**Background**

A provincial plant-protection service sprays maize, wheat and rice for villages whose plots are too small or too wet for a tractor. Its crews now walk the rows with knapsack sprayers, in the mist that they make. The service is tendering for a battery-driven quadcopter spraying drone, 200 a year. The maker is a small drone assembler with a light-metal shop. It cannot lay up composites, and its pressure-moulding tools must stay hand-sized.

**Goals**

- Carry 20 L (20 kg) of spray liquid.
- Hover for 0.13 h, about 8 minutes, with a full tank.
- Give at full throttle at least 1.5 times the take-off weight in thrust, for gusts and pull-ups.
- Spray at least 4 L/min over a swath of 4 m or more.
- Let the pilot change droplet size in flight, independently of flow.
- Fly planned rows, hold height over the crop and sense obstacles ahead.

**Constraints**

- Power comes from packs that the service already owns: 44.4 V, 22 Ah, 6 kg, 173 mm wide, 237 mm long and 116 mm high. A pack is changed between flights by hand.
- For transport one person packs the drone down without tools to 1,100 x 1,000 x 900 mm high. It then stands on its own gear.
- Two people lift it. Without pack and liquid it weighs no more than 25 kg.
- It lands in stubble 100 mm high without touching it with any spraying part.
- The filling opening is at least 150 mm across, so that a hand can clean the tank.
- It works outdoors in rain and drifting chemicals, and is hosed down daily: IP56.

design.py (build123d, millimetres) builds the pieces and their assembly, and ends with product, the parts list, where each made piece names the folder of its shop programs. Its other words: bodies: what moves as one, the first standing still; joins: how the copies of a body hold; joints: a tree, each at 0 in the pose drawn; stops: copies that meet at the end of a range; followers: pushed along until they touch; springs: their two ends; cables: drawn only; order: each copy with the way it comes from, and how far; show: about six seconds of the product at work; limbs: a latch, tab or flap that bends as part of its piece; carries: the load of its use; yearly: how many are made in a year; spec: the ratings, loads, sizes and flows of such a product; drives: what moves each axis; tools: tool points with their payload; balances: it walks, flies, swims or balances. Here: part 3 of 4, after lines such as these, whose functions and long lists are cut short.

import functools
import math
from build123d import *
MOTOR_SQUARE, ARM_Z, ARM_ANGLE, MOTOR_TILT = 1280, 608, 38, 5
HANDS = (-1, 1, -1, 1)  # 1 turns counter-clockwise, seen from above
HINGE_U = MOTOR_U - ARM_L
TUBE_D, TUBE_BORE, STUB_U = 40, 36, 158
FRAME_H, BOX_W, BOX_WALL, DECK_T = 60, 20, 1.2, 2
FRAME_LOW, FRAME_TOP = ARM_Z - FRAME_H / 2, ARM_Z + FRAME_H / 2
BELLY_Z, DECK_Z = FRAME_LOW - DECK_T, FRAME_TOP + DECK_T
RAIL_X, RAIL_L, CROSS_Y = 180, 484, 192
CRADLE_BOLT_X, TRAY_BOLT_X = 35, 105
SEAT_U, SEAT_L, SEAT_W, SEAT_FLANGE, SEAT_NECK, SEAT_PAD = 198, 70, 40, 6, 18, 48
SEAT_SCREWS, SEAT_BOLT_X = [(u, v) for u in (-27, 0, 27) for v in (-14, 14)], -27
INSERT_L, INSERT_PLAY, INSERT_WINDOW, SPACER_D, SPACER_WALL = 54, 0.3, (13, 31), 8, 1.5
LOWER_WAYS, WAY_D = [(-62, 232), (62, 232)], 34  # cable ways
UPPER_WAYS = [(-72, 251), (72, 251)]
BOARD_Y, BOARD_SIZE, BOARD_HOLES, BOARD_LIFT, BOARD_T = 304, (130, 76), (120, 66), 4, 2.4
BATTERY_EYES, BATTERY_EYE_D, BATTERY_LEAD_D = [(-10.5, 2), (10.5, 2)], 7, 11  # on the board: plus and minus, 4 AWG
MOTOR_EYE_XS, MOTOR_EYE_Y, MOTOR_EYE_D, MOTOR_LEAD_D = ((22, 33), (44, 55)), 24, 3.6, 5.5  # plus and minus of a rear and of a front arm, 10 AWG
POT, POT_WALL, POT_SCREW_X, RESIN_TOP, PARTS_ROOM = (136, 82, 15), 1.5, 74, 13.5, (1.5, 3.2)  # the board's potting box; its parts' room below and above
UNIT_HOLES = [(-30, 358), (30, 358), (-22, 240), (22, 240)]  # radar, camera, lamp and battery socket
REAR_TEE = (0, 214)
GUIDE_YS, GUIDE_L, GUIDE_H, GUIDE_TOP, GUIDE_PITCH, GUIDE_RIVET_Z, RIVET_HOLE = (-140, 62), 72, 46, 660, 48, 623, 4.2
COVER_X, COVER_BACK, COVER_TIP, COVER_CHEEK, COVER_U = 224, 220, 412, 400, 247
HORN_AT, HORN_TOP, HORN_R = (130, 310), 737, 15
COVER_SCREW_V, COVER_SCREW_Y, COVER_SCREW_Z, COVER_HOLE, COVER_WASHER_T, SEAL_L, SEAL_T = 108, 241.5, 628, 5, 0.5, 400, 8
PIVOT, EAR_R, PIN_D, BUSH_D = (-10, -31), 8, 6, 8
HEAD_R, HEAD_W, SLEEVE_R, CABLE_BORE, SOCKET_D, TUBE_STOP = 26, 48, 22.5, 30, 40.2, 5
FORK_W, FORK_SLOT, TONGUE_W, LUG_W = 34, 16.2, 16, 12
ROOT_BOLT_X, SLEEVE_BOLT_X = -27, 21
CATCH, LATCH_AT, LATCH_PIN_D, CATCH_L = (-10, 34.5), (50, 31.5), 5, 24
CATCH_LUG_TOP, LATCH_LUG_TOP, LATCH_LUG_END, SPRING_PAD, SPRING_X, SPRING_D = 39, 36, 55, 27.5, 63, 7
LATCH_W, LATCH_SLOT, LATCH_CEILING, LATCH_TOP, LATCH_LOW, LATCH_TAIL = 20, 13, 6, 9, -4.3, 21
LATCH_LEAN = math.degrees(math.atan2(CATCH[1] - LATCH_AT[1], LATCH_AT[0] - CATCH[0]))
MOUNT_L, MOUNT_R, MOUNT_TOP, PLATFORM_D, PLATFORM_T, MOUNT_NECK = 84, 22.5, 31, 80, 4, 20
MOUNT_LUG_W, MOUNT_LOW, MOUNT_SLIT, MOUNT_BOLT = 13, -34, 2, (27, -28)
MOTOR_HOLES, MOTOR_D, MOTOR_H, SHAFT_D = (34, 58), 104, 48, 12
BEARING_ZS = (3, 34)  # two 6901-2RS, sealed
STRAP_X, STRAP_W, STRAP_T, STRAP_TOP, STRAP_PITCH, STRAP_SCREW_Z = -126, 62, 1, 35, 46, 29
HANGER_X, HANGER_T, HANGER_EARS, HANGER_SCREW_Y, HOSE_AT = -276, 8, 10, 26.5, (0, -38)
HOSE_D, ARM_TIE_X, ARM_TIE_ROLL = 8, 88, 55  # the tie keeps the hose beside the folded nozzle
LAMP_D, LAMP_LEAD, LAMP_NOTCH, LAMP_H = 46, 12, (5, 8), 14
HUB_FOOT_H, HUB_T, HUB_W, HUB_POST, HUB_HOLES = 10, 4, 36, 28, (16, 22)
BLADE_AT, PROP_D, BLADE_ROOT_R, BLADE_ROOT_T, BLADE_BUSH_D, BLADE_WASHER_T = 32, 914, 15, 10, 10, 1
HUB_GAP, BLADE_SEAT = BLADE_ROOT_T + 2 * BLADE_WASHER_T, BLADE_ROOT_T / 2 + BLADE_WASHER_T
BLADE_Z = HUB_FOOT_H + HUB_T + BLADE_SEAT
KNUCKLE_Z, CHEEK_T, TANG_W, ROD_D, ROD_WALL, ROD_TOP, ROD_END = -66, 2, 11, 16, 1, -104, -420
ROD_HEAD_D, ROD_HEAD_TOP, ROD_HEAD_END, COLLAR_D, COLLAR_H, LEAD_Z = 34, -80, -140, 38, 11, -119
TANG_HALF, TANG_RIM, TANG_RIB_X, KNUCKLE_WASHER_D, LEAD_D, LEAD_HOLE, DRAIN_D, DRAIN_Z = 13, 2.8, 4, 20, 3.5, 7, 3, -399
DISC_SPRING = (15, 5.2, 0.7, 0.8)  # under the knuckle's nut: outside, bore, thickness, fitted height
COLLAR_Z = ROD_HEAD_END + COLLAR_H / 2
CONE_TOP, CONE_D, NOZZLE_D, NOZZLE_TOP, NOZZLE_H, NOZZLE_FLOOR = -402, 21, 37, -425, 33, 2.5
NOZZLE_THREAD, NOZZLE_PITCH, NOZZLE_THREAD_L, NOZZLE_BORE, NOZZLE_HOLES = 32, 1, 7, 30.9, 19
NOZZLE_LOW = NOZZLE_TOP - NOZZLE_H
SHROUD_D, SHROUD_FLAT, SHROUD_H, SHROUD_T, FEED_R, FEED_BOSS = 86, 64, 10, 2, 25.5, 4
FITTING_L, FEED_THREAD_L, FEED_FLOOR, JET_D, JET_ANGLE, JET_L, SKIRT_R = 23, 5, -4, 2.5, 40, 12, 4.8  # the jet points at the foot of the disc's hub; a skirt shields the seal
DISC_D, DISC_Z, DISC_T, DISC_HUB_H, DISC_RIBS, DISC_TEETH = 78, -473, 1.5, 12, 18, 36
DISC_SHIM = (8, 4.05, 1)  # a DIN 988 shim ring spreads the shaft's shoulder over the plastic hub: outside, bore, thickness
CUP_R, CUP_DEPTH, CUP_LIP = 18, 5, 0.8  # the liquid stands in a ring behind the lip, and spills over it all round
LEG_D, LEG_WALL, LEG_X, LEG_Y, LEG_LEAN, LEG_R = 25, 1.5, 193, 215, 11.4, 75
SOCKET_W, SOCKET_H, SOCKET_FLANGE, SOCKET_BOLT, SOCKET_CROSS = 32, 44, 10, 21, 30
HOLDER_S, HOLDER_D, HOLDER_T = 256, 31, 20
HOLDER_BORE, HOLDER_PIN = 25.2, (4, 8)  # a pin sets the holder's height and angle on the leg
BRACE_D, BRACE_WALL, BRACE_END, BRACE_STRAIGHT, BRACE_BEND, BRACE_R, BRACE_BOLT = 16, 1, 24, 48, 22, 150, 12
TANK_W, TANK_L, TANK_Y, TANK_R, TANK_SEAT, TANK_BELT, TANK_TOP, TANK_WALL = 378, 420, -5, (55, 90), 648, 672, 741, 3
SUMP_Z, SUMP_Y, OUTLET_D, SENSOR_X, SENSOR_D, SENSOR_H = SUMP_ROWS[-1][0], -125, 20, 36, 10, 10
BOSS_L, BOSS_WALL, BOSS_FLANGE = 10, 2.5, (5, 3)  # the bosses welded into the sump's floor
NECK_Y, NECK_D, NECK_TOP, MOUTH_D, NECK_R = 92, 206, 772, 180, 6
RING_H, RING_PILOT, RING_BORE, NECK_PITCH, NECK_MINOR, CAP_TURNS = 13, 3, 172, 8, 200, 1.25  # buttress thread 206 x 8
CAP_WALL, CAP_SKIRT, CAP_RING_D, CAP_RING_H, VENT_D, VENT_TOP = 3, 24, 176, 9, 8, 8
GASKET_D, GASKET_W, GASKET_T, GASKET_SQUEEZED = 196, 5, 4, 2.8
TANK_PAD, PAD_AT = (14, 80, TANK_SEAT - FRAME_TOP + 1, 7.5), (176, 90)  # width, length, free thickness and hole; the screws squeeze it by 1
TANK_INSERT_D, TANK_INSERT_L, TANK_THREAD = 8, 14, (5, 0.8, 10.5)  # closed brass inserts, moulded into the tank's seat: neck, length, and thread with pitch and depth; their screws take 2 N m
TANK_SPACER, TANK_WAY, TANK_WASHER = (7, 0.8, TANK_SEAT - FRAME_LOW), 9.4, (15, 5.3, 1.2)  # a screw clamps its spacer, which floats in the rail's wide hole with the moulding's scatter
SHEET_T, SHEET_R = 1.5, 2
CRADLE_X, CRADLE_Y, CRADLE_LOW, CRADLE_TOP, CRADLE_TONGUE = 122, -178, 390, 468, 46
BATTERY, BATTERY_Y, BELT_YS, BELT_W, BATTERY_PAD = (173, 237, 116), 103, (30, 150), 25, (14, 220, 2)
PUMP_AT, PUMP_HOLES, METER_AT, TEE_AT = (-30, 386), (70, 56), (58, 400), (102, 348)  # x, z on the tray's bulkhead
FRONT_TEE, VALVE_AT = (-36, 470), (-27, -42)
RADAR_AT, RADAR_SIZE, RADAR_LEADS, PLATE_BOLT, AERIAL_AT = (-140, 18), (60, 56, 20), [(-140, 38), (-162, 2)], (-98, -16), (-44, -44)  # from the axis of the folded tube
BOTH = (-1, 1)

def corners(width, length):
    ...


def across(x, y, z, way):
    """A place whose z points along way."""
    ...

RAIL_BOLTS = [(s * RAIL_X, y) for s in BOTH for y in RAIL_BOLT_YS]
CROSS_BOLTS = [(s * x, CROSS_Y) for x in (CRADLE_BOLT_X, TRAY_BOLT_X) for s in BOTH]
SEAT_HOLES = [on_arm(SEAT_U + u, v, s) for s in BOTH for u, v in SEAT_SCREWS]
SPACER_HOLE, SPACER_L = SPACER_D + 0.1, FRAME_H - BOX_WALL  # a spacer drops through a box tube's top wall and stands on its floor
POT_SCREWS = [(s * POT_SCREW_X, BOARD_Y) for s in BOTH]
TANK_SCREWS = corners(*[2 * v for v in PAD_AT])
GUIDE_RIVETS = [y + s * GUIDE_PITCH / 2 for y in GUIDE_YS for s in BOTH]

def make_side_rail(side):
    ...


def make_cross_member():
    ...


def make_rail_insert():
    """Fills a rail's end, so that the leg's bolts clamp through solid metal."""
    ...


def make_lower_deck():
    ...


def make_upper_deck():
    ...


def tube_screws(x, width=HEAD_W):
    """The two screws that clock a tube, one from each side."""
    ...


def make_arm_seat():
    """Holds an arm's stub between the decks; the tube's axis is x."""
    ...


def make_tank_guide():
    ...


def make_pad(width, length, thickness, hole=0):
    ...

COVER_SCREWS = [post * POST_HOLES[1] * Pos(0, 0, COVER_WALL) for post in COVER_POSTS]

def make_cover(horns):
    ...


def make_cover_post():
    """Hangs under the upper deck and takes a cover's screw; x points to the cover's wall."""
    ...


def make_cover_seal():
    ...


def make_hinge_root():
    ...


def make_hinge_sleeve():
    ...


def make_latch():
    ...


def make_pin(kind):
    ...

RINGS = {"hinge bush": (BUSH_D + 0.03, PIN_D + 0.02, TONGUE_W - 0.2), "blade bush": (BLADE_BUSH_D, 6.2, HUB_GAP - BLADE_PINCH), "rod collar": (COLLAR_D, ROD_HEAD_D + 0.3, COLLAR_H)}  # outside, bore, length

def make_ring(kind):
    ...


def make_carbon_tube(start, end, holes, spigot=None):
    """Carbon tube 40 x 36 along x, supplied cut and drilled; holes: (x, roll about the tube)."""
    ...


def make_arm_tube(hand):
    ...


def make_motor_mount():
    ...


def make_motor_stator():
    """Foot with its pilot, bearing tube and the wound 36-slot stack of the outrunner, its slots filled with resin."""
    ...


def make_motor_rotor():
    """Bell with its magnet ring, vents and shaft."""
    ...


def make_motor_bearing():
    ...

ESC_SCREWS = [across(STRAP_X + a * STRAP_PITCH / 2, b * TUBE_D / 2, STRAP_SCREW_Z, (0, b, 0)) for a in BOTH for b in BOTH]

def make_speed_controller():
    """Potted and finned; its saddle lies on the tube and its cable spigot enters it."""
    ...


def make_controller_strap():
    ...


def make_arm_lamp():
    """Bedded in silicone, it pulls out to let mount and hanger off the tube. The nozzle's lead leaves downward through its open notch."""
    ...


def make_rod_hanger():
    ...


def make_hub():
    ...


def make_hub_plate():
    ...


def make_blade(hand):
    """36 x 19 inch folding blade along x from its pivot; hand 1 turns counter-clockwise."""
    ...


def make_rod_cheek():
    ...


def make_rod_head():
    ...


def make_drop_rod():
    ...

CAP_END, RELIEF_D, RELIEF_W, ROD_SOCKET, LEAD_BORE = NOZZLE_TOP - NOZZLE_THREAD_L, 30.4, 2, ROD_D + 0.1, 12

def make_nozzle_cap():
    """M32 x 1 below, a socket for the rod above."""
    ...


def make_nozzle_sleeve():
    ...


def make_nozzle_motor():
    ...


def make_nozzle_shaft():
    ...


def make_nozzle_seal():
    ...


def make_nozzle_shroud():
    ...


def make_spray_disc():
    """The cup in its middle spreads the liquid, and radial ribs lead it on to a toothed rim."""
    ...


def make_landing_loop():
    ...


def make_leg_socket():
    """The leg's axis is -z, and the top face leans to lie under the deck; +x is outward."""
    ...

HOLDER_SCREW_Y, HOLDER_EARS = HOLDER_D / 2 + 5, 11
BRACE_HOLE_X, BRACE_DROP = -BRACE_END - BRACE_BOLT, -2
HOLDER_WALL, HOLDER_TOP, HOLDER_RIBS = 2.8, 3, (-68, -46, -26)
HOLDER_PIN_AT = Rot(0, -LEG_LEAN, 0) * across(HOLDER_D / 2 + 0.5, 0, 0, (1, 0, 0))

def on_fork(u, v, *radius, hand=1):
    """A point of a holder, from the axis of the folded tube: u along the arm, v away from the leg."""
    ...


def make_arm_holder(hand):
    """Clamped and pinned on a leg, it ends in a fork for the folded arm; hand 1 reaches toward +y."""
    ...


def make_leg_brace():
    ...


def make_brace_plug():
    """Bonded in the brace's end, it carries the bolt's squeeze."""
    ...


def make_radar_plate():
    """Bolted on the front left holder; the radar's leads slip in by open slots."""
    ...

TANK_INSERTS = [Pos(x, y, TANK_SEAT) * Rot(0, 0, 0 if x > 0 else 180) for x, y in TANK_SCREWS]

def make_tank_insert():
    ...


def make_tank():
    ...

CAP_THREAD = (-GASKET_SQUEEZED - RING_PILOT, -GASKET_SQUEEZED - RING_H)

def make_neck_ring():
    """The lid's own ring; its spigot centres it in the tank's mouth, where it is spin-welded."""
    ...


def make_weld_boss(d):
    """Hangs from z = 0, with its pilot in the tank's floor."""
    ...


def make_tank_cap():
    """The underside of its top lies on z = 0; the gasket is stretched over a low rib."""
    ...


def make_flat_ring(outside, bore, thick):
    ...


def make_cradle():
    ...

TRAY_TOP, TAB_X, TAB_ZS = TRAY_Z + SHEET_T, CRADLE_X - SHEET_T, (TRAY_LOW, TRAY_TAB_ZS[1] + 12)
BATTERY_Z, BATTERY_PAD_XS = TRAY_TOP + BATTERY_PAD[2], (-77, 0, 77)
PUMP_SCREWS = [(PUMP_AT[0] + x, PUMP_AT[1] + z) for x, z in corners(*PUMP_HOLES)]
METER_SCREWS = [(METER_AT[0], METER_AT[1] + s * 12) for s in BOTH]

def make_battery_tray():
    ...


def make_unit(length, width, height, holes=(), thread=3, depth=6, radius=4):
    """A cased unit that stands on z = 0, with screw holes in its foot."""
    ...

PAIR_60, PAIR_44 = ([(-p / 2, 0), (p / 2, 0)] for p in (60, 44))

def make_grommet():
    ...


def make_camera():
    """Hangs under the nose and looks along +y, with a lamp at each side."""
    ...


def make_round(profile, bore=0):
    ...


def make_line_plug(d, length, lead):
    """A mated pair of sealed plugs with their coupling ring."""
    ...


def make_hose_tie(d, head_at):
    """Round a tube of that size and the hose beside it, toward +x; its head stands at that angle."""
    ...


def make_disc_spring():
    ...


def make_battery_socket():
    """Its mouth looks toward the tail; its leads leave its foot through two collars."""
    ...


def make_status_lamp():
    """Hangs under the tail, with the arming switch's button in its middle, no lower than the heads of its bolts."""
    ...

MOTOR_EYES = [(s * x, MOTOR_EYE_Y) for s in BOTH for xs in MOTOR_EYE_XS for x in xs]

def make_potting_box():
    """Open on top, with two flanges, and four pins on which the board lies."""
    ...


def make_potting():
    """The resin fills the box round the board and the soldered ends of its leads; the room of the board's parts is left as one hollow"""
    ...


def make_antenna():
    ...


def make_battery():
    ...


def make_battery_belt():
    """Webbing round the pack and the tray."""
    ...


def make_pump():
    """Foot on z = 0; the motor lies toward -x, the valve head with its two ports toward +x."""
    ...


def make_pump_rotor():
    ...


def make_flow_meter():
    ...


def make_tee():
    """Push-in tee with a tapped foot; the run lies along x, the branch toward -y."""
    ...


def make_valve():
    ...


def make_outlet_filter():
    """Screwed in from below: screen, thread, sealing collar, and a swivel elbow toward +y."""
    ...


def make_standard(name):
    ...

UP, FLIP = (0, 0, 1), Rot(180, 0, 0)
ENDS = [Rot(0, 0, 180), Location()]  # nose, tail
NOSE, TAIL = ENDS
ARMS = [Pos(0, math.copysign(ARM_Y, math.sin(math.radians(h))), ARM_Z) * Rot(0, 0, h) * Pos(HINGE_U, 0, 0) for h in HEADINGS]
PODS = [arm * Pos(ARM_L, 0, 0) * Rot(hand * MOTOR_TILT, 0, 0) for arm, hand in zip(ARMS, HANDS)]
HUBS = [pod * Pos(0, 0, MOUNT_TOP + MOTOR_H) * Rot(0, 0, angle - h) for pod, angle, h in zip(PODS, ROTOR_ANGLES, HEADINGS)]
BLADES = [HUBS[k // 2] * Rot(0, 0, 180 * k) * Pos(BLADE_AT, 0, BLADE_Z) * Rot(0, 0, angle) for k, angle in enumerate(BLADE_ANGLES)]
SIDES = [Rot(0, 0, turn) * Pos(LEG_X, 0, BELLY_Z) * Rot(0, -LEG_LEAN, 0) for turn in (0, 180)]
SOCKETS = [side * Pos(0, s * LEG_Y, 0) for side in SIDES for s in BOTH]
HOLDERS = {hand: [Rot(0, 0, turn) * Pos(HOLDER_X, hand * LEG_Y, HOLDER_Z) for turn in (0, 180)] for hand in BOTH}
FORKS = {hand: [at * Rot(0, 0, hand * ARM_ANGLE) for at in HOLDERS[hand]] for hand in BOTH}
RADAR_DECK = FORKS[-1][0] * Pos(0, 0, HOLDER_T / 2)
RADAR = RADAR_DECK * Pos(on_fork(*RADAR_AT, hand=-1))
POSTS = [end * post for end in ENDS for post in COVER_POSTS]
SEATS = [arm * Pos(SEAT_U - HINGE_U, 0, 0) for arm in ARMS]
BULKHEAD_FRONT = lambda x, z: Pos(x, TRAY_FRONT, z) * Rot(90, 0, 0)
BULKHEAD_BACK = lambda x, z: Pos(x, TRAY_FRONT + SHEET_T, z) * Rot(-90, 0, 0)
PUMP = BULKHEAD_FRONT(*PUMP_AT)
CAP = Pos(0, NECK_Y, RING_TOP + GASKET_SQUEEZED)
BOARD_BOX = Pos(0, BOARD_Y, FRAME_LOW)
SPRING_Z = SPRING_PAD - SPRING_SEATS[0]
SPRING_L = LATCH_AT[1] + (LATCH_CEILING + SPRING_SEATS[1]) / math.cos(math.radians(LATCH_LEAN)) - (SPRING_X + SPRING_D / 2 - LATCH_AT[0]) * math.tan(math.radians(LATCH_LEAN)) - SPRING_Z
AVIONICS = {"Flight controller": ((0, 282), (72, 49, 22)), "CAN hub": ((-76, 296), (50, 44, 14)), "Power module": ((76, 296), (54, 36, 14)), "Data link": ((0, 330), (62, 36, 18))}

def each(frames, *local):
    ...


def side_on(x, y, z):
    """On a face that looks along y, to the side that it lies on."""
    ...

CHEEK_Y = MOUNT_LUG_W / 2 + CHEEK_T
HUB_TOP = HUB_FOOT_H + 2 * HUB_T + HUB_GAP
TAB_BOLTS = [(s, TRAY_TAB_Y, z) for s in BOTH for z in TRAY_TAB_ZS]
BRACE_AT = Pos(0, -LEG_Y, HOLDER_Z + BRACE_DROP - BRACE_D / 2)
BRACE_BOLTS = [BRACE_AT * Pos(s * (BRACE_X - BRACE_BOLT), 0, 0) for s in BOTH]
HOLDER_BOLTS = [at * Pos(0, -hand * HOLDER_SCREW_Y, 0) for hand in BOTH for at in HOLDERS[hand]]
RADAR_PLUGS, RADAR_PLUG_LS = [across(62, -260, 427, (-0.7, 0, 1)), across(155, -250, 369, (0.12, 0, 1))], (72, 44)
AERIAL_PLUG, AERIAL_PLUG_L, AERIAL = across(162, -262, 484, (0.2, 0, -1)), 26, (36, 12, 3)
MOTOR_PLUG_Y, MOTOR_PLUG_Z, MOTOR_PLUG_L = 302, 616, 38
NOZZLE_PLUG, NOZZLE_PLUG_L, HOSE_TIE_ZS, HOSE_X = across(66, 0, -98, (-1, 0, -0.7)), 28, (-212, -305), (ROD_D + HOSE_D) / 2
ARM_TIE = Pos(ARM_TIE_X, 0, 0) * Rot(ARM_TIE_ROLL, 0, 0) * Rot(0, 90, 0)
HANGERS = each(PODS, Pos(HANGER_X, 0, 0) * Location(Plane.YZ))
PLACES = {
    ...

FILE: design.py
    "Upper deck": each(ENDS, Pos(0, 0, FRAME_TOP)),
    "Grommet": each(ENDS, *[Pos(x, y, z) for ways, z in ((LOWER_WAYS, BELLY_Z), (UPPER_WAYS, FRAME_TOP)) for x, y in ways]),
    "Left rail": [Pos(RAIL_X, 0, ARM_Z)],
    "Right rail": [Pos(-RAIL_X, 0, ARM_Z)],
    "Cross member": each(ENDS, Pos(0, CROSS_Y, ARM_Z)),
    "Rail insert": [Pos(a * RAIL_X, b * LEG_Y, FRAME_LOW + BOX_WALL) for a in BOTH for b in BOTH],
    "Bolt spacer": [*each(ENDS, *[Pos(x, y, FRAME_LOW + BOX_WALL) for x, y in CROSS_BOLTS]), *each(ENDS, Pos(RAIL_X, 0, FRAME_LOW + BOX_WALL))],
    "Stay bolt": each(ENDS, Pos(RAIL_X, 0, FRAME_TOP)),
    "Stay nut": each(ENDS, Pos(RAIL_X, 0, FRAME_LOW - SHEET_T) * FLIP),
    "Arm seat": SEATS,
    "Seat screw": each(ENDS, *[Pos(x, y, DECK_Z) for x, y in SEAT_HOLES], *[Pos(x, y, BELLY_Z) * FLIP for x, y in SEAT_HOLES]),
    "Seat bolt": each(SEATS, *tube_screws(SEAT_BOLT_X, SEAT_PAD)),
    "Cross bolt": each(ENDS, *[Pos(x, y, DECK_Z) for x, y in CROSS_BOLTS]),
    "Cross nut": [end * Pos(x, y, BELLY_Z - SHEET_T * (abs(x) == hung)) * FLIP for end, hung in zip(ENDS, (CRADLE_BOLT_X, TRAY_BOLT_X)) for x, y in CROSS_BOLTS],
    "Rail bolt with thread lock": each(ENDS, *[Pos(x, y, DECK_Z) for x, y in RAIL_BOLTS]),
    "Tank guide": [Pos(s * (RAIL_X + BOX_W / 2), y, GUIDE_RIVET_Z) * Rot(90, s * 90, 0) for s in BOTH for y in GUIDE_YS],
    "Guide rivet": [across(s * (RAIL_X + BOX_W / 2 + DECK_T), y, GUIDE_RIVET_Z, (s, 0, 0)) for s in BOTH for y in GUIDE_RIVETS],
    "Tank pad": [Pos(x, y, FRAME_TOP) for x, y in TANK_SCREWS],
    "Tank spacer": [Pos(x, y, FRAME_LOW) for x, y in TANK_SCREWS],
    "Tank washer": [Pos(x, y, FRAME_LOW) * FLIP for x, y in TANK_SCREWS],
    "Tank insert": TANK_INSERTS,
    "Tank screw with thread lock": [Pos(x, y, FRAME_LOW - TANK_WASHER[2]) * FLIP for x, y in TANK_SCREWS],
    "Nose cover": [NOSE],
    "Tail cover": [TAIL],
    "Cover post": POSTS,
    "Post screw with thread lock": each(POSTS, Pos(0, 0, DECK_T)),
    "Cover washer": each(ENDS, *COVER_SCREWS),
    "Cover screw": each(ENDS, *[at * Pos(0, 0, COVER_WASHER_T) for at in COVER_SCREWS]),
    "Cover seal": each(ENDS, Pos(0, COVER_BACK + 5, DECK_Z)),
    "Arm stub": ARMS,
    "Hinge root": ARMS,
    "Root bolt": each(ARMS, *tube_screws(ROOT_BOLT_X)),
    "Catch pin": each(ARMS, across(CATCH[0], -CATCH_L / 2, CATCH[1], (0, 1, 0))),
    "Hinge pin": each(ARMS, side_on(PIVOT[0], FORK_W / 2, PIVOT[1])),
    "Hinge clip": each(ARMS, side_on(PIVOT[0], -FORK_W / 2 - 0.225, PIVOT[1])),
    "Hinge sleeve": ARMS,
    "Hinge bush": each(ARMS, across(PIVOT[0], -RINGS["hinge bush"][2] / 2, PIVOT[1], (0, 1, 0))),
    "Sleeve bolt": each(ARMS, *tube_screws(SLEEVE_BOLT_X)),
    "Latch": each(ARMS, Pos(LATCH_AT[0], 0, LATCH_AT[1]) * Rot(0, LATCH_LEAN, 0)),
    "Latch pin": each(ARMS, side_on(LATCH_AT[0], LATCH_W / 2, LATCH_AT[1])),
    "Latch clip": each(ARMS, side_on(LATCH_AT[0], -LATCH_W / 2 - 0.225, LATCH_AT[1])),
    "Latch spring": each(ARMS, Pos(SPRING_X, 0, SPRING_Z)),
    "Arm tube CW": ARMS[0::2],
    "Arm tube CCW": ARMS[1::2],
    "Arm tie": each(ARMS, ARM_TIE),
    "Rod hanger": HANGERS,
    "Hanger screw": each(HANGERS, across(HANGER_EARS / 2, HANGER_SCREW_Y, 0, (1, 0, 0))),
    "Hanger nut": each(HANGERS, across(-HANGER_EARS / 2, HANGER_SCREW_Y, 0, (-1, 0, 0))),
    "Speed controller": PODS,
    "Controller strap": PODS,
    "Strap screw": each(PODS, *[at * Pos(0, 0, STRAP_T) for at in ESC_SCREWS]),
    "Motor mount": PODS,
    "Mount bolt": each(PODS, *tube_screws(0)),
    "Pinch bolt": each(PODS, *[side_on(s * MOUNT_BOLT[0], CHEEK_Y, MOUNT_BOLT[1]) for s in BOTH]),
    "Pinch nut": each(PODS, *[side_on(s * MOUNT_BOLT[0], -CHEEK_Y, MOUNT_BOLT[1]) for s in BOTH]),
    "Arm lamp": each(PODS, Pos(MOUNT_L / 2, 0, 0) * Location(Plane.YZ)),
    "Motor stator": each(PODS, Pos(0, 0, MOUNT_TOP)),
    "Motor bearing": each(PODS, *[Pos(0, 0, MOUNT_TOP + z) for z in BEARING_ZS]),
    "Motor rotor": each(HUBS, Pos(0, 0, -MOTOR_H)),
    "Motor screw with thread lock": each(PODS, *[Pos(x, y, MOUNT_TOP - PLATFORM_T) * FLIP for x, y in corners(*MOTOR_HOLES)]),
    "Propeller hub": HUBS,
    "Hub plate": each(HUBS, Pos(0, 0, HUB_TOP - HUB_T)),
    "Hub screw with thread lock": each(HUBS, *[Pos(x, y, HUB_TOP) for x, y in corners(*HUB_HOLES)]),
    "Blade bush": each(BLADES, Pos(0, 0, -BLADE_SEAT)),
    "Blade washer": each(BLADES, Pos(0, 0, -BLADE_SEAT), Pos(0, 0, BLADE_ROOT_T / 2)),
    "Blade bolt": each(BLADES, Pos(0, 0, HUB_TOP - BLADE_Z)),
    "Blade nut": each(BLADES, Pos(0, 0, HUB_FOOT_H - BLADE_Z) * FLIP),
    "Propeller blade CW": BLADES[0:2] + BLADES[4:6],
    "Propeller blade CCW": BLADES[2:4] + BLADES[6:8],
    "Rod cheek": each(PODS, *[Pos(0, y, 0) * Rot(90, 0, 0) for y in (CHEEK_Y, CHEEK_T - CHEEK_Y)]),
    "Anti-drip valve": each(PODS, Pos(VALVE_AT[0], CHEEK_Y, VALVE_AT[1]) * Rot(-90, 0, 0)),
    "Valve screw": each(PODS, Pos(VALVE_AT[0], CHEEK_Y - CHEEK_T, VALVE_AT[1]) * Rot(90, 0, 0)),
    "Knuckle washer": each(PODS, *[side_on(0, s * TANG_W / 2, KNUCKLE_Z) for s in BOTH]),
    "Knuckle bolt": each(PODS, side_on(0, CHEEK_Y, KNUCKLE_Z)),
    "Knuckle spring": each(PODS, side_on(0, -CHEEK_Y, KNUCKLE_Z)),
    "Knuckle nut": each(PODS, side_on(0, -CHEEK_Y - DISC_SPRING[3], KNUCKLE_Z)),
    "Rod head": PODS,
    "Rod collar": each(PODS, Pos(0, 0, ROD_HEAD_END)),
    "Collar bolt": each(PODS, side_on(0, COLLAR_D / 2, COLLAR_Z)),
    "Collar nut": each(PODS, side_on(0, -COLLAR_D / 2, COLLAR_Z)),
    "Drop rod": PODS,
    "Lead sleeve": each(PODS, across(ROD_HEAD_D / 2, 0, LEAD_Z, (1, 0, 0))),
    "Lead seal": each(PODS, Pos(0, 0, CAP_END)),
    "Hose tie": each(PODS, *[Pos(0, 0, z) for z in HOSE_TIE_ZS]),
    "Nozzle lead plug": each(PODS, NOZZLE_PLUG),
    "Radar data plug": each(RADAR_PLUGS[:1], Location(), Pos(0, 0, RADAR_PLUG_LS[0]) * FLIP),
    "Radar supply plug": RADAR_PLUGS[1:],
    "Aerial plug": [AERIAL_PLUG],
    "Link aerial": [RADAR_DECK * Pos(on_fork(*AERIAL_AT, hand=-1))],
    "Motor lead plug": [across(x, MOTOR_PLUG_Y, MOTOR_PLUG_Z, (0, -1, 0)) for x, _ in MOTOR_EYES],
    "Nozzle cap": PODS,
    "Nozzle sleeve": PODS,
    "Nozzle motor": each(PODS, Pos(0, 0, NOZZLE_LOW + NOZZLE_FLOOR)),
    "Nozzle shaft": each(PODS, Pos(0, 0, NOZZLE_LOW + NOZZLE_FLOOR)),
    "Nozzle seal": each(PODS, Pos(0, 0, NOZZLE_LOW)),
    "Nozzle shroud": each(PODS, Pos(0, 0, NOZZLE_LOW)),
    "Shroud screw": each(PODS, *[Pos(0, s * NOZZLE_HOLES / 2, NOZZLE_LOW - SHROUD_T) * FLIP for s in BOTH]),
    "Nozzle fitting": each(PODS, Pos(FEED_R, 0, NOZZLE_LOW + FEED_BOSS)),

    "Disc shim": each(PODS, Pos(0, 0, DISC_Z - CUP_DEPTH + DISC_HUB_H)),
    "Spray disc": each(PODS, Pos(0, 0, DISC_Z)),
    "Disc nut": each(PODS, Pos(0, 0, DISC_Z - CUP_DEPTH) * FLIP),
    "Leg socket": SOCKETS,
    "Landing loop": each(SIDES, Location(Plane(x_dir=(0, 1, 0), z_dir=(-1, 0, 0), origin=(0, 0, 0)))),
    "Leg bolt": each(SOCKETS, side_on(0, SOCKET_W / 2 - 1, -SOCKET_CROSS)),
    "Leg nut": each(SOCKETS, side_on(0, 1 - SOCKET_W / 2, -SOCKET_CROSS)),
    "Arm holder A": FORKS[-1],
    "Arm holder B": FORKS[1],
    "Holder pin": each([*HOLDERS[-1], *HOLDERS[1]], HOLDER_PIN_AT),
    "Holder bolt": each(HOLDER_BOLTS, across(HOLDER_EARS / 2 - 0.07, 0, 0, (1, 0, 0))),
    "Holder nut": each(HOLDER_BOLTS, across(0.07 - HOLDER_EARS / 2, 0, 0, (-1, 0, 0))),
    "Leg brace": [BRACE_AT],
    "Brace plug": each(BRACE_BOLTS, Rot(0, 90, 0)),
    "Brace bolt": [BRACE_BOLTS[0] * Pos(0, 0, BRACE_D / 2 - BRACE_DROP + HOLDER_T / 2)],
    "Radar bolt": [BRACE_BOLTS[1] * Pos(0, 0, BRACE_D / 2 - BRACE_DROP + HOLDER_T / 2 + DECK_T)],
    "Radar plate": [RADAR_DECK],
    "Plate bolt": [RADAR_DECK * Pos(*on_fork(*PLATE_BOLT, hand=-1), DECK_T)],
    "Plate nut": [RADAR_DECK * Pos(*on_fork(*PLATE_BOLT, hand=-1), -HOLDER_TOP) * FLIP],
    "Radar screw": [RADAR * Pos(x, 0, DECK_T) for x, _ in PAIR_44],
    "Brace nut": each(BRACE_BOLTS, Pos(0, 0, -BRACE_D / 2) * FLIP),
    "Tank": [Location()],
    "Neck ring": [Pos(0, NECK_Y, NECK_TOP)],
    "Tank cap": [CAP],
    "Cap gasket": [CAP * Pos(0, 0, -GASKET_T)],
    "Breather valve": [CAP * Pos(0, 0, VENT_TOP)],
    "Outlet boss": [Pos(0, SUMP_Y, SUMP_Z)],
    "Outlet filter": [Pos(0, SUMP_Y, SUMP_Z - BOSS_L) * Rot(0, 0, 90)],
    "Sensor boss": [Pos(SENSOR_X, SUMP_Y, SUMP_Z)],
    "Level sensor": [Pos(SENSOR_X, SUMP_Y, SUMP_Z - BOSS_L)],
    "Cradle": [Location()],
    "Battery tray": [Location()],
    "Tray bolt": [across(s * CRADLE_X, y, z, (s, 0, 0)) for s, y, z in TAB_BOLTS],
    "Tray nut": [across(s * (TAB_X - SHEET_T), y, z, (-s, 0, 0)) for s, y, z in TAB_BOLTS],
    "Battery pad": [Pos(x, BATTERY_Y, TRAY_TOP) for x in BATTERY_PAD_XS],
    "Battery": [Pos(0, BATTERY_Y, BATTERY_Z)],
    "Battery strap": [Pos(0, y, 0) for y in BELT_YS],
    "Pump": [PUMP],
    "Pump rotor": [PUMP * across(-15, 0, 27, (-1, 0, 0))],
    "Flow meter": [BULKHEAD_FRONT(*METER_AT)],
    "Hose tee": [BULKHEAD_FRONT(*TEE_AT) * Rot(0, 0, -90), Pos(FRONT_TEE[0], CRADLE_Y, FRONT_TEE[1]) * Rot(90, 0, 180), Pos(*REAR_TEE, BELLY_Z) * Rot(0, 180, 0)],
    "Plumbing screw": [*[BULKHEAD_BACK(*at) for at in [*PUMP_SCREWS, *METER_SCREWS, TEE_AT]], across(FRONT_TEE[0], CRADLE_Y + SHEET_T, FRONT_TEE[1], (0, 1, 0))],
    "Potting box": [BOARD_BOX],
    "Distribution board": [BOARD_BOX * Pos(0, 0, BOARD_LIFT)],
    "Potting": [BOARD_BOX],
    "Board screw": [Pos(x, y, FRAME_LOW + POT_WALL) for x, y in POT_SCREWS],
    "Board nut": [Pos(x, y, BELLY_Z) * FLIP for x, y in POT_SCREWS],
    "Battery socket": [Pos(0, UNIT_HOLES[2][1], BELLY_Z) * FLIP],
    "Status lamp": [Pos(0, UNIT_HOLES[0][1], BELLY_Z) * FLIP],
    "Terrain radar": [RADAR * FLIP],
    "Obstacle radar": [NOSE * Pos(0, UNIT_HOLES[0][1], FRAME_LOW)],
    "Camera": [NOSE * Pos(0, UNIT_HOLES[0][1], BELLY_Z)],
    "Camera lamp": [NOSE * across(x, UNIT_HOLES[0][1] + 37, BELLY_Z - 29, (0, 1, 0)) for x, _ in PAIR_60],
    "Camera screw": [NOSE * Pos(x, y, BELLY_Z - 6) * FLIP for x, y in UNIT_HOLES[:2]],
    "Unit screw": [Pos(x, y, FRAME_LOW) for x, y in [*UNIT_HOLES[2:], REAR_TEE]],
    "Lamp bolt": [Pos(x, y, BELLY_Z - LAMP_H) * FLIP for x, y in UNIT_HOLES[:2]],
    "Lamp nut": [Pos(x, y, FRAME_LOW) for x, y in UNIT_HOLES[:2]],
    **{name: [NOSE * Pos(*at, DECK_Z)] for name, (at, _) in AVIONICS.items()},
    "Nozzle driver": [Pos(0, 282, DECK_Z)],
    "RTK antenna": [NOSE * Pos(s * HORN_AT[0], HORN_AT[1], DECK_Z) for s in BOTH],
    "Antenna screw": [NOSE * Pos(s * HORN_AT[0], HORN_AT[1], FRAME_TOP) * FLIP for s in BOTH],
}


def make_distribution_board():
    with BuildPart() as part:
        with BuildSketch():
            RectangleRounded(*BOARD_SIZE, 4)
            with Locations(*corners(*BOARD_HOLES)):
                Circle(1.6, mode=Mode.SUBTRACT)
            for eyes, d in ((BATTERY_EYES, BATTERY_EYE_D), (MOTOR_EYES, MOTOR_EYE_D)):
                with Locations(*eyes):
                    Circle(d / 2, mode=Mode.SUBTRACT)
        extrude(amount=BOARD_T)
    return part.part


def make_cap_gasket():
    return make_flat_ring(GASKET_D, GASKET_D - 2 * GASKET_W, GASKET_T)


def make_spacer(d, wall, length):
    return make_flat_ring(d, d - 2 * wall, length)


def make_latch_spring():
    return make_flat_ring(SPRING_D, SPRING_D - 1.6, SPRING_L)


# Screws without a lock nut are locked: by thread lock where their name says so, the others by a nylon patch, which doesn't craze plastics.
STANDARD = {
    "Seat screw": "ISO4762 M4x8", "Seat bolt": "ISO4762 M4x6", "Stay bolt": "ISO4762 M4x70", "Stay nut": "ISO10511 M4", "Cover washer": "ISO7089 M3",
    "Cross bolt": "ISO4762 M4x75", "Cross nut": "ISO10511 M4", "Rail bolt with thread lock": "ISO4762 M5x75",
    "Guide rivet": "RIVET 4x3.2", "Post screw with thread lock": "ISO7380 M3x6", "Cover screw": "ISO7380 M3x8", "Root bolt": "ISO4762 M4x6",
    "Hinge clip": "DIN6799 4", "Sleeve bolt": "ISO4762 M4x6", "Tank screw with thread lock": "ISO4762 M5x80", "Plate bolt": "ISO4762 M4x12", "Plate nut": "ISO10511 M4",
    "Latch clip": "DIN6799 3.2", "Hanger screw": "ISO4762 M3x16", "Hanger nut": "ISO10511 M3", "Strap screw": "ISO7380 M3x6", "Mount bolt": "ISO4762 M4x6",
    "Pinch bolt": "ISO4762 M4x25", "Pinch nut": "ISO10511 M4", "Motor screw with thread lock": "ISO4762 M4x10", "Hub screw with thread lock": "ISO4762 M4x35",
    "Blade bolt": "ISO7380 M6x30", "Blade nut": "ISO10511 M6", "Knuckle bolt": "ISO4762 M5x25",
    "Knuckle nut": "ISO10511 M5", "Collar bolt": "ISO4762 M3x45", "Collar nut": "ISO10511 M3", "Shroud screw": "ISO7380 M3x8",
    "Disc nut": "ISO10511 M4", "Leg bolt": "ISO4762 M5x40", "Leg nut": "ISO10511 M5", "Holder bolt": "ISO4762 M4x20", "Holder nut": "ISO10511 M4",
    "Brace bolt": "ISO4762 M4x35", "Radar bolt": "ISO4762 M4x40", "Radar screw": "ISO7380 M3x6", "Valve screw": "ISO7380 M3x6", "Brace nut": "ISO10511 M4", "Tray bolt": "ISO4762 M4x10", "Tray nut": "ISO10511 M4", "Plumbing screw": "ISO7380 M3x6",
    "Board screw": "ISO4762 M3x10", "Board nut": "ISO10511 M3", "Camera screw": "ISO4762 M3x12", "Unit screw": "ISO7380 M3x6", "Lamp bolt": "ISO4762 M3x25", "Lamp nut": "ISO10511 M3", "Antenna screw": "ISO7380 M3x8",
}


def copies(name, piece=None):
    """A piece in each of its places; without one, the standard part of that name."""
    piece = piece or make_standard(STANDARD[name])
    return [place * piece for place in PLACES[name]]


if __name__ == "__main__":
    assembly = Compound(children=[
        *copies("Lower deck", make_lower_deck()),  # Lower deck
        *copies("Upper deck", make_upper_deck()),  # Upper deck
        *copies("Grommet", make_grommet()),  # Grommet
        *copies("Left rail", make_side_rail(1)),  # Left rail
        *copies("Right rail", make_side_rail(-1)),  # Right rail
        *copies("Cross member", make_cross_member()),  # Cross member
        *copies("Rail insert", make_rail_insert()),  # Rail insert
        *copies("Bolt spacer", make_spacer(SPACER_D, SPACER_WALL, SPACER_L)),  # Bolt spacer
        *copies("Stay bolt"),  # Stay bolt
        *copies("Stay nut"),  # Stay nut
        *copies("Arm seat", make_arm_seat()),  # Arm seat
        *copies("Seat screw"),  # Seat screw
        *copies("Seat bolt"),  # Seat bolt
        *copies("Cross bolt"),  # Cross bolt
        *copies("Cross nut"),  # Cross nut
        *copies("Rail bolt with thread lock"),  # Rail bolt with thread lock
        *copies("Tank guide", make_tank_guide()),  # Tank guide
        *copies("Guide rivet"),  # Guide rivet
        *copies("Tank pad", make_pad(*TANK_PAD)),  # Tank pad
        *copies("Tank spacer", make_spacer(*TANK_SPACER)),  # Tank spacer
        *copies("Tank washer", make_flat_ring(*TANK_WASHER)),  # Tank washer
        *copies("Tank insert", make_tank_insert()),  # Tank insert
        *copies("Tank screw with thread lock"),  # Tank screw with thread lock
        *copies("Nose cover", make_cover(True)),  # Nose cover
        *copies("Tail cover", make_cover(False)),  # Tail cover
        *copies("Cover post", make_cover_post()),  # Cover post
        *copies("Post screw with thread lock"),  # Post screw with thread lock
        *copies("Cover washer"),  # Cover washer
        *copies("Cover screw"),  # Cover screw
        *copies("Cover seal", make_cover_seal()),  # Cover seal
        *copies("Arm stub", make_carbon_tube(STUB_U - HINGE_U, -TUBE_STOP, [(ROOT_BOLT_X, 0), (SEAT_U + SEAT_BOLT_X - HINGE_U, 0)])),  # Arm stub
        *copies("Hinge root", make_hinge_root()),  # Hinge root
        *copies("Root bolt"),  # Root bolt
        *copies("Catch pin", make_round([(2, 0), (LATCH_PIN_D / 2, 0.5), (LATCH_PIN_D / 2, CATCH_L - 0.5), (2, CATCH_L)])),  # Catch pin
        *copies("Hinge pin", make_pin("hinge")),  # Hinge pin
        *copies("Hinge clip"),  # Hinge clip
        *copies("Hinge sleeve", make_hinge_sleeve()),  # Hinge sleeve
        *copies("Hinge bush", make_ring("hinge bush")),  # Hinge bush
        *copies("Sleeve bolt"),  # Sleeve bolt
        *copies("Latch", make_latch()),  # Latch
        *copies("Latch pin", make_pin("latch")),  # Latch pin
        *copies("Latch clip"),  # Latch clip
        *copies("Latch spring", make_latch_spring()),  # Latch spring
        *copies("Arm tube CW", make_arm_tube(-1)),  # Arm tube CW
        *copies("Arm tube CCW", make_arm_tube(1)),  # Arm tube CCW
        *copies("Arm tie", make_hose_tie(TUBE_D, ARM_TIE_ROLL - 180)),  # Arm tie
        *copies("Rod hanger", make_rod_hanger()),  # Rod hanger
        *copies("Hanger screw"),  # Hanger screw
        *copies("Hanger nut"),  # Hanger nut
        *copies("Speed controller", make_speed_controller()),  # Speed controller
        *copies("Controller strap", make_controller_strap()),  # Controller strap
        *copies("Strap screw"),  # Strap screw
        *copies("Motor mount", make_motor_mount()),  # Motor mount
        *copies("Mount bolt"),  # Mount bolt
        *copies("Pinch bolt"),  # Pinch bolt
        *copies("Pinch nut"),  # Pinch nut
        *copies("Arm lamp", make_arm_lamp()),  # Arm lamp
        *copies("Motor stator", make_motor_stator()),  # Motor stator
        *copies("Motor bearing", make_motor_bearing()),  # Motor bearing
        *copies("Motor rotor", make_motor_rotor()),  # Motor rotor
        *copies("Motor screw with thread lock"),  # Motor screw with thread lock
        *copies("Propeller hub", make_hub()),  # Propeller hub
        *copies("Hub plate", make_hub_plate()),  # Hub plate
        *copies("Hub screw with thread lock"),  # Hub screw with thread lock
        *copies("Blade bush", make_ring("blade bush")),  # Blade bush
        *copies("Blade washer", make_flat_ring(20, BLADE_BUSH_D + 0.5, BLADE_WASHER_T)),  # Blade washer
        *copies("Blade bolt"),  # Blade bolt
        *copies("Blade nut"),  # Blade nut
        *copies("Propeller blade CW", make_blade(-1)),  # Propeller blade CW
        *copies("Propeller blade CCW", make_blade(1)),  # Propeller blade CCW
        *copies("Rod cheek", make_rod_cheek()),  # Rod cheek
        *copies("Anti-drip valve", make_valve()),  # Anti-drip valve
        *copies("Valve screw"),  # Valve screw
        *copies("Radar plate", make_radar_plate()),  # Radar plate
        *copies("Radar screw"),  # Radar screw
        *copies("Plate bolt"),  # Plate bolt
        *copies("Plate nut"),  # Plate nut
        *copies("Knuckle washer", make_flat_ring(KNUCKLE_WASHER_D, 5.3, 1)),  # Knuckle washer
        *copies("Knuckle bolt"),  # Knuckle bolt
        *copies("Knuckle spring", make_disc_spring()),  # Knuckle spring
        *copies("Knuckle nut"),  # Knuckle nut
        *copies("Rod head", make_rod_head()),  # Rod head
        *copies("Rod collar", make_ring("rod collar")),  # Rod collar
        *copies("Collar bolt"),  # Collar bolt
        *copies("Collar nut"),  # Collar nut
        *copies("Drop rod", make_drop_rod()),  # Drop rod
        *copies("Lead sleeve", make_round([(LEAD_HOLE / 2, -10.5), (LEAD_HOLE / 2, 0), (5, 0), (5, 1.5), (2.8, 4)], LEAD_D)),  # Lead sleeve
        *copies("Lead seal", make_round([(7.5, -1.5), (7.5, 0), (LEAD_BORE / 2, 0), (LEAD_BORE / 2, ROD_END - CAP_END)], LEAD_D)),  # Lead seal
        *copies("Hose tie", make_hose_tie(ROD_D, 0)),  # Hose tie
        *copies("Nozzle lead plug", make_line_plug(10, NOZZLE_PLUG_L, LEAD_D)),  # Nozzle lead plug
        *copies("Radar data plug", make_line_plug(13, RADAR_PLUG_LS[0] / 2 - 1, 3)),  # Radar data plug
        *copies("Radar supply plug", make_line_plug(12, RADAR_PLUG_LS[1], 3)),  # Radar supply plug
        *copies("Aerial plug", make_line_plug(9, AERIAL_PLUG_L, 2.5)),  # Aerial plug
        *copies("Link aerial", make_unit(*AERIAL)),  # Link aerial
        *copies("Motor lead plug", make_line_plug(10.5, MOTOR_PLUG_L, MOTOR_LEAD_D)),  # Motor lead plug
        *copies("Nozzle cap", make_nozzle_cap()),  # Nozzle cap
        *copies("Nozzle sleeve", make_nozzle_sleeve()),  # Nozzle sleeve
        *copies("Nozzle motor", make_nozzle_motor()),  # Nozzle motor
        *copies("Nozzle shaft", make_nozzle_shaft()),  # Nozzle shaft
        *copies("Nozzle seal", make_nozzle_seal()),  # Nozzle seal
        *copies("Nozzle shroud", make_nozzle_shroud()),  # Nozzle shroud
        *copies("Shroud screw"),  # Shroud screw
        *copies("Nozzle fitting", make_round([(2.5, -FEED_THREAD_L), (2.5, 0), (4.5, 0), (4.5, 5), (5.5, 5), (5.5, 20), (4.5, 20), (4.5, FITTING_L)], JET_D)),  # Nozzle fitting
        *copies("Disc shim", make_flat_ring(*DISC_SHIM)),  # Disc shim
        *copies("Spray disc", make_spray_disc()),  # Spray disc
        *copies("Disc nut"),  # Disc nut
        *copies("Leg socket", make_leg_socket()),  # Leg socket
        *copies("Landing loop", make_landing_loop()),  # Landing loop
        *copies("Leg bolt"),  # Leg bolt
        *copies("Leg nut"),  # Leg nut
        *copies("Arm holder A", make_arm_holder(-1)),  # Arm holder A
        *copies("Arm holder B", make_arm_holder(1)),  # Arm holder B
        *copies("Holder pin", make_round([(1.6, -HOLDER_PIN[1]), (HOLDER_PIN[0] / 2, 0.6 - HOLDER_PIN[1]), (HOLDER_PIN[0] / 2, 0)], 2.4)),  # Holder pin
        *copies("Holder bolt"),  # Holder bolt
        *copies("Holder nut"),  # Holder nut
        *copies("Leg brace", make_leg_brace()),  # Leg brace
        *copies("Brace plug", make_brace_plug()),  # Brace plug
        *copies("Brace bolt"),  # Brace bolt
        *copies("Radar bolt"),  # Radar bolt
        *copies("Brace nut"),  # Brace nut
        *copies("Tank", make_tank()),  # Tank
        *copies("Neck ring", make_neck_ring()),  # Neck ring
        *copies("Tank cap", make_tank_cap()),  # Tank cap
        *copies("Cap gasket", make_cap_gasket()),  # Cap gasket
        *copies("Breather valve", make_round([(VENT_D / 2, -8), (VENT_D / 2, 0), (9, 0), (9, 6), (4, 9), (3, 21)], 2)),  # Breather valve
        *copies("Outlet boss", make_weld_boss(OUTLET_D)),  # Outlet boss
        *copies("Outlet filter", make_outlet_filter()),  # Outlet filter
        *copies("Sensor boss", make_weld_boss(SENSOR_D)),  # Sensor boss
        *copies("Level sensor", make_round([(5, -SENSOR_H), (8, 3 - SENSOR_H), (8, 0), (SENSOR_D / 2, 0), (SENSOR_D / 2, BOSS_L + TANK_WALL), (4, BOSS_L + TANK_WALL), (4, 20), (0.5, 24)])),  # Level sensor
        *copies("Cradle", make_cradle()),  # Cradle
        *copies("Battery tray", make_battery_tray()),  # Battery tray
        *copies("Tray bolt"),  # Tray bolt
        *copies("Tray nut"),  # Tray nut
        *copies("Battery pad", make_pad(*BATTERY_PAD)),  # Battery pad
        *copies("Battery", make_battery()),  # Battery
        *copies("Battery strap", make_battery_belt()),  # Battery strap
        *copies("Pump", make_pump()),  # Pump
        *copies("Pump rotor", make_pump_rotor()),  # Pump rotor
        *copies("Flow meter", make_flow_meter()),  # Flow meter
        *copies("Hose tee", make_tee()),  # Hose tee
        *copies("Plumbing screw"),  # Plumbing screw
        *copies("Distribution board", make_distribution_board()),  # Distribution board
        *copies("Potting box", make_potting_box()),  # Potting box
        *copies("Potting", make_potting()),  # Potting
        *copies("Board screw"),  # Board screw
        *copies("Board nut"),  # Board nut
        *copies("Battery socket", make_battery_socket()),  # Battery socket
        *copies("Status lamp", make_status_lamp()),  # Status lamp
        *copies("Terrain radar", make_unit(*RADAR_SIZE, PAIR_44, radius=8)),  # Terrain radar
        *copies("Obstacle radar", make_unit(96, 22, 54, PAIR_60)),  # Obstacle radar
        *copies("Camera", make_camera()),  # Camera
        *copies("Camera lamp", make_round([(7, 0), (7, 2), (4, 4)])),  # Camera lamp
        *copies("Camera screw"),  # Camera screw
        *copies("Unit screw"),  # Unit screw
        *copies("Lamp bolt"),  # Lamp bolt
        *copies("Lamp nut"),  # Lamp nut
        *copies("Nozzle driver", make_unit(78, 46, 18)),  # Nozzle driver
        *copies("RTK antenna", make_antenna()),  # RTK antenna
        *copies("Antenna screw"),  # Antenna screw
        *copies("Flight controller", make_unit(*AVIONICS["Flight controller"][1])),  # Flight controller
        *copies("CAN hub", make_unit(*AVIONICS["CAN hub"][1])),  # CAN hub
        *copies("Power module", make_unit(*AVIONICS["Power module"][1])),  # Power module
        *copies("Data link", make_unit(*AVIONICS["Data link"][1])),  # Data link
    ])

# ---------------------------------------------------------------- product


ALU, SHEET_ALU, BLACK, BRIGHT, POWDER_BLACK = "aluminium 6061-T6", "aluminium 5052-H32", "#1b1b1d anodised aluminium", "aluminium", "#1b1b1d paint"
BLACK_PLASTIC, YELLOW, WHITE = "#18181a plastic", "#f7e300 plastic", "#f4f4f4 plastic"
MADE = {
    "Lower deck": (ALU, BLACK), "Upper deck": (ALU, BLACK), "Left rail": (ALU, BLACK), "Right rail": (ALU, BLACK), "Cross member": (ALU, BLACK), "Arm seat": (ALU, BLACK),
    "Rail insert": (ALU, BRIGHT), "Bolt spacer": (ALU, BRIGHT), "Tank spacer": (ALU, BRIGHT), "Brace plug": (ALU, BRIGHT), "Tank guide": (ALU, BLACK), "Tank pad": ("rubber EPDM", "black rubber"), "Nose cover": ("ASA", YELLOW), "Tail cover": ("ASA", YELLOW), "Cover post": (ALU, BLACK),
    "Cover seal": ("foam", "black rubber"), "Hinge root": (ALU, BLACK), "Hinge sleeve": (ALU, BLACK), "Latch": (ALU, BLACK), "Hinge pin": ("stainless steel 303", "stainless steel"),
    "Latch pin": ("stainless steel 303", "stainless steel"), "Hinge bush": ("phosphor bronze", "bronze"), "Latch spring": ("stainless steel 304", "stainless steel"),
    "Rod hanger": ("PA6-GF30", BLACK_PLASTIC), "Controller strap": (SHEET_ALU, BLACK), "Motor mount": (ALU, BLACK), "Propeller hub": (ALU, BLACK), "Hub plate": (ALU, BLACK),
    "Blade bush": ("stainless steel 303", "stainless steel"),
    "Radar plate": (ALU, BLACK), "Rod cheek": (ALU, BLACK), "Rod head": ("PA6-GF30", BLACK_PLASTIC), "Rod collar": (ALU, BRIGHT), "Drop rod": (ALU, BLACK), "Nozzle cap": (ALU, "#4a4b4f anodised aluminium"), "Nozzle sleeve": (ALU, BRIGHT),
    "Nozzle shroud": ("PP", BLACK_PLASTIC), "Spray disc": ("acetal (POM)", BLACK_PLASTIC), "Leg socket": (ALU, BLACK), "Landing loop": (ALU, POWDER_BLACK), "Leg brace": (ALU, POWDER_BLACK),
    "Arm holder A": ("PA6-GF30", BLACK_PLASTIC), "Arm holder B": ("PA6-GF30", BLACK_PLASTIC), "Tank": ("HDPE", WHITE), "Cap gasket": ("foam", "black rubber"),
    "Battery pad": ("rubber EPDM", "black rubber"), "Cradle": (SHEET_ALU, POWDER_BLACK), "Battery tray": (SHEET_ALU, POWDER_BLACK), "Distribution board": ("FR4", "black plastic"),
}


def thread(male, d, pitch, start, end):
    return {"male": male, "d": d, "pitch": pitch, "from": list(start), "to": list(end)}


def tapped(d, depth, points, z=0, way=1):
    """Tapped holes of a bought unit, from the level z along its own z; in a plastic case they are brass inserts."""
    return [thread(False, d, {3: 0.5, 4: 0.7}[d], (x, y, z), (x, y, z + way * depth)) for x, y in points]


def unit(name, grams, finish=BLACK_PLASTIC, material="ABS", threads=()):
    return {"bought": name, "grams": grams, "finish": finish, "material": material, **({"threads": list(threads)} if threads else {})}


MOTOR = "brushless outrunner motor 9620, 100 rpm/V, 44.4 V 3500 W, sensorless, with potted windings and sealed bearings, wired to its potted speed controller (ESC) of 100 A"
NOZZLE_MOTOR = "brushless motor 3020, sensorless, 44.4 V 55 W"
PUMP_UNIT = "brushless motor with potted windings and sealed bearings, diaphragm pump head and driver, 5 L/min, 44.4 V 60 W"
CAMERA_UNIT = "sealed FPV camera with two lamps, 12 V 6 W"
SHAFT_END = DISC_Z - CUP_DEPTH - NOZZLE_LOW - NOZZLE_FLOOR
BLADE_GRAMS = 115
BOUGHT = {
    # The carbon tubes come cut and drilled from their maker. Their outer ply of glass, the epoxy and the anodised bores keep the carbon off the aluminium
    "Arm stub": unit("carbon fibre tube 40 x 36 x 149 with a glass outer ply, cut and drilled", 55, BLACK_PLASTIC, "carbon fibre"),
    "Arm tube CW": unit("carbon fibre tube 40 x 36 x 537 with a glass outer ply, cut and drilled for a clockwise motor", 195, BLACK_PLASTIC, "carbon fibre"),
    "Arm tube CCW": unit("carbon fibre tube 40 x 36 x 537 with a glass outer ply, cut and drilled for a counter-clockwise motor", 195, BLACK_PLASTIC, "carbon fibre"),
    "Catch pin": unit("centre-grooved pin ISO 8742, 5 x 24", 3.7, "stainless steel", "stainless steel 304"),
    "Tank washer": unit("wide washer DIN 9021, 15 x 5.3 x 1.2", 1.5, "stainless steel", "stainless steel 304"),
    "Blade washer": unit("nylon washer 20 x 10.5 x 1", 0.3, WHITE, "PA6"),
    "Propeller blade CW": unit("folding propeller blade 36 x 19 clockwise, carbon-filled nylon, in balanced pairs", BLADE_GRAMS, BLACK_PLASTIC, "carbon fibre"),
    "Propeller blade CCW": unit("folding propeller blade 36 x 19 counter-clockwise, carbon-filled nylon, in balanced pairs", BLADE_GRAMS, BLACK_PLASTIC, "carbon fibre"),
    "Knuckle spring": unit("disc spring 15 x 5.2 x 0.7, free height 1.1, 750 N at 0.8", 0.8, "stainless steel", "stainless spring steel 301"),
    "Holder pin": unit("slotted spring pin ISO 8752, 4 x 8", 0.5, "stainless steel", "stainless spring steel 301"),
    "Knuckle washer": unit("wide nylon washer 20 x 5.3 x 1", 0.3, WHITE, "PA6"),
    "Lead sleeve": unit("rubber cable sleeve for a 7 hole and a 3.5 lead", 0.5, "black rubber", "rubber EPDM"),
    "Lead seal": unit("ribbed rubber cable seal for a 12 bore and a 3.5 lead", 1.3, "black rubber", "rubber EPDM"),
    "Motor stator": unit(MOTOR, 520, BLACK, ALU, tapped(4, 7.5, corners(*MOTOR_HOLES))),
    "Motor rotor": unit(MOTOR, 290, BLACK, ALU, tapped(4, 7, corners(*HUB_HOLES), MOTOR_H, -1)),
    "Motor bearing": unit(MOTOR, 10, "steel", "bearing steel 100Cr6"),
    "Speed controller": unit(MOTOR, 165, BLACK, ALU, [thread(False, 3, 0.5, at.position, (at * Pos(0, 0, -7)).position) for at in ESC_SCREWS]),
    "Arm lamp": unit("LED navigation lamp for 40 mm tube, 5 V 1 W", 15, WHITE, "PC"),
    "Nozzle motor": unit(NOZZLE_MOTOR, 30, "steel", ALU, tapped(3, 5, [(0, s * NOZZLE_HOLES / 2) for s in BOTH])),
    "Nozzle shaft": unit(NOZZLE_MOTOR, 22, "stainless steel", "stainless steel 304", [thread(True, 4, 0.7, (0, 0, SHAFT_END), (0, 0, SHAFT_END - 6.5))]),
    "Disc shim": unit("shim ring DIN 988, 4 x 8 x 1", 0.3, "stainless steel", "stainless steel 304"),
    "Nozzle fitting": unit("push-in fitting M5 for 8 mm hose", 5, WHITE, "acetal (POM)", [thread(True, 5, -0.8, (0, 0, 0), (0, 0, -FEED_THREAD_L))]),
    "Nozzle seal": unit("rotary shaft lip seal 5 x 9 x 2, FKM, greased", 0.2, "black rubber", "rubber FKM"),
    "Tank insert": unit("closed brass mould-in insert for rotation moulding, M5 x 14, hexagon flange 14 across flats", 14, "brass", "brass C360", [thread(False, *TANK_THREAD[:2], (0, 0, 0), (0, 0, TANK_THREAD[2]))]),
    "Tank cap": unit("screw lid for a tank, 8 inch, buttress thread 206 x 8", 165, BLACK_PLASTIC, "PP", [thread(False, NECK_D, NECK_PITCH, *[(0, 0, z) for z in CAP_THREAD]), thread(False, VENT_D, 1, (0, 0, VENT_TOP), (0, 0, 0))]),
    "Neck ring": unit("spin-weld neck for an 8 inch lid, buttress thread 206 x 8", 95, WHITE, "HDPE", [thread(True, NECK_D, NECK_PITCH, (0, 0, RING_H - RING_PILOT), (0, 0, 0))]),
    "Breather valve": unit("screw-in breather valve M8", 4, BLACK_PLASTIC, "PP", [thread(True, VENT_D, 1, (0, 0, 0), (0, 0, -8))]),
    "Outlet boss": unit("spin-weld tank boss M20 x 1.5", 5, WHITE, "HDPE", [thread(False, OUTLET_D, 1.5, (0, 0, -BOSS_L), (0, 0, TANK_WALL))]),
    "Sensor boss": unit("spin-weld tank boss M10 x 1", 2.5, WHITE, "HDPE", [thread(False, SENSOR_D, 1, (0, 0, -BOSS_L), (0, 0, TANK_WALL))]),
    "Outlet filter": unit("screw-in tank outlet M20 x 1.5 with 50 mesh filter, seal and 12 mm swivel push-in elbow", 24, BLACK_PLASTIC, "PP", [thread(True, OUTLET_D, 1.5, (0, 0, 0), (0, 0, BOSS_L + TANK_WALL))]),
    "Level sensor": unit("screw-in optical level switch M10 x 1 with seal, 5 V", 8, WHITE, "PP", [thread(True, SENSOR_D, 1, (0, 0, 0), (0, 0, BOSS_L + TANK_WALL))]),
    "Battery": unit("lithium polymer battery 12S 44.4 V 22 Ah with BMS protection and thermistor", 6000, "dark grey plastic"),
    "Grommet": unit("open rubber grommet for a 34 hole in 2 sheet", 2, "black rubber", "rubber EPDM"),
    "Hose tie": unit("cable tie 3.6 x 100", 0.4, BLACK_PLASTIC, "PA6"),
    "Arm tie": unit("cable tie 3.6 x 200", 0.8, BLACK_PLASTIC, "PA6"),
    "Nozzle lead plug": unit("sealed in-line plug pair, 3 pins, 60 V 5 A, wired after the lead is threaded", 5, BLACK_PLASTIC, "PA6"),
    "Motor lead plug": unit("sealed in-line bullet plug pair 6 mm, single pole, keyed, 120 A", 9, BLACK_PLASTIC, "PA6"),
    "Aerial plug": unit("sealed in-line coaxial plug pair SMA", 6, "stainless steel", "stainless steel 304"),
    "Link aerial": unit("self-adhesive 2.4 GHz aerial", 2),
    "Potting box": unit("flanged potting box 136 x 82 x 15", 28),
    "Potting": unit("polyurethane potting resin", 110, "black rubber", "TPU"),
    "Radar data plug": unit("sealed in-line plug pair M12, 4 pins", 8, YELLOW, "PA6"),
    "Radar supply plug": unit("sealed in-line plug pair M12, 2 pins", 9, "#4aa3e8 plastic", "PA6"),
    "Battery strap": unit("hook-and-loop webbing strap 25 mm", 12, "black fabric", "fabric"),
    "Pump": unit(PUMP_UNIT, 280, BLACK_PLASTIC, "PA6-GF30", tapped(3, 6, corners(*PUMP_HOLES))),
    "Pump rotor": unit(PUMP_UNIT, 70, BLACK, ALU),
    "Flow meter": unit("turbine flow meter 0.3 to 6 L/min, 5 V", 35, WHITE, "acetal (POM)", tapped(3, 6, [(0, -12), (0, 12)])),
    "Hose tee": unit("push-in tee 8 mm with foot", 10, WHITE, "acetal (POM)", tapped(3, 6, [(0, 0)])),
    "Anti-drip valve": unit("anti-drip check valve 8 mm push-in, 0.3 bar", 12, BLACK_PLASTIC, "acetal (POM)", tapped(3, 6, [(0, 0)])),
    "Battery socket": unit("sealed anti-spark battery socket QS12, 250 A lasting, 400 A for a minute", 70, BLACK_PLASTIC, "PA6", tapped(3, 6, PAIR_44)),
    "Status lamp": unit("sealed LED status lamp with latching arming switch, 5 V 1 W", 18, WHITE, "PC"),
    "Terrain radar": unit("terrain-following radar 24 GHz, CAN, 12 V 2 W", 85, threads=tapped(3, 6, PAIR_44)),

    "Obstacle radar": unit("obstacle radar 77 GHz, CAN, 12 V 3 W", 85, threads=tapped(3, 6, PAIR_60)),
    "Camera": unit(CAMERA_UNIT, 50),
    "Camera lamp": unit(CAMERA_UNIT, 1, WHITE, "PC"),
    "Flight controller": unit("sealed agricultural flight controller with gyroscopes, accelerometers and barometer, 5 V 3 W", 85, BLACK, ALU),
    "CAN hub": unit("sealed CAN hub, 12 V", 30),
    "Power module": unit("potted power module, 44.4 V to 5 V 5 A and 12 V 5 A", 50),
    "Data link": unit("sealed radio receiver and RTK data link, 12 V 4 W", 55),
    "Nozzle driver": unit("potted four-channel nozzle motor driver 44.4 V 4 x 3 A", 60, BLACK, ALU),
    "RTK antenna": unit("helical RTK antenna on its mast, 5 V", 22, threads=tapped(3, 8, [(0, 0)])),
}
PIECES = {
    **{name: {"folder": name.lower().replace(" ", "_"), "material": material, "finish": finish} for name, (material, finish) in MADE.items()},
    **{name: {"bought": size, **({"finish": "stainless steel", "material": "stainless steel 304"} if size.startswith(("ISO", "DIN")) else {})} for name, size in STANDARD.items()},
    **BOUGHT,
}
ARM_IDS = range(4)


def named(name, *numbers):
    """Copies by their numbers, counted from 1; without numbers, all of them."""
    return [f"{name}-{k}" for k in numbers or range(1, len(PLACES[name]) + 1)]


def on(i, *names):
    """The copies of these pieces that belong to arm i."""
    found = []
    for name in names:
        if name in ("Arm tube", "Propeller blade"):
            name, count, first = f"{name} {'CCW' if HANDS[i] > 0 else 'CW'}", 2, i // 2
        else:
            count, first = 4, i
        share = len(PLACES[name]) // count
        found += named(name, *range(first * share + 1, (first + 1) * share + 1))
    return found


def place_of(copy):
    name, _, number = copy.rpartition("-")
    return PLACES[name][int(number) - 1]


def spot(frame, x=0, y=0, z=0):
    return [round(v, 4) for v in (frame * Pos(x, y, z)).position]


def way(frame, x=0, y=0, z=0):
    return [round(v, 6) for v in ((frame * Pos(x, y, z)).position - frame.position).normalized()]


def hinge(name, on_body, frame, at, axis, **more):
    return {"name": name, "type": "hinge", "on": on_body, "moves": more.pop("moves", name), "at": spot(frame, *at), "axis": way(frame, *axis), **more}


def put(which, x=0, y=0, z=1, travel=30, frame=None):
    """Steps for copies that come from (x, y, z) of their own places, or of frame; those from one side go together."""
    steps = {}
    for copy in named(which) if isinstance(which, str) else which:
        steps.setdefault(tuple(way(place_of(copy) if frame is None else frame, x, y, z)), []).append(copy)
    return [{"put": group, "from": list(side), "travel": travel} for side, group in steps.items()]


def bolted(bolts, nuts=None, length=30):
    return [*put(bolts, travel=length + 5), *(put(nuts, travel=14) if nuts else [])]


def group(name, first, steps):
    return {"group": name, "steps": [{"put": first}, *steps]}


def put_group(name, frame, x=0, y=0, z=1, travel=60):
    return {"put": [f"@{name}"], "from": way(frame, x, y, z), "travel": travel}


WORLD = Location()
BODIES, JOINTS, STOPS, JOINS, SPRINGS, DRIVES, LIMBS, FOLLOWERS, FOLDED_POSE = {"frame": named("Lower deck")}, [], [], [], [], [], [], [], {}
ARM_HOLDERS = ["Arm holder A-1", "Arm holder B-1", "Arm holder A-2", "Arm holder B-2"]
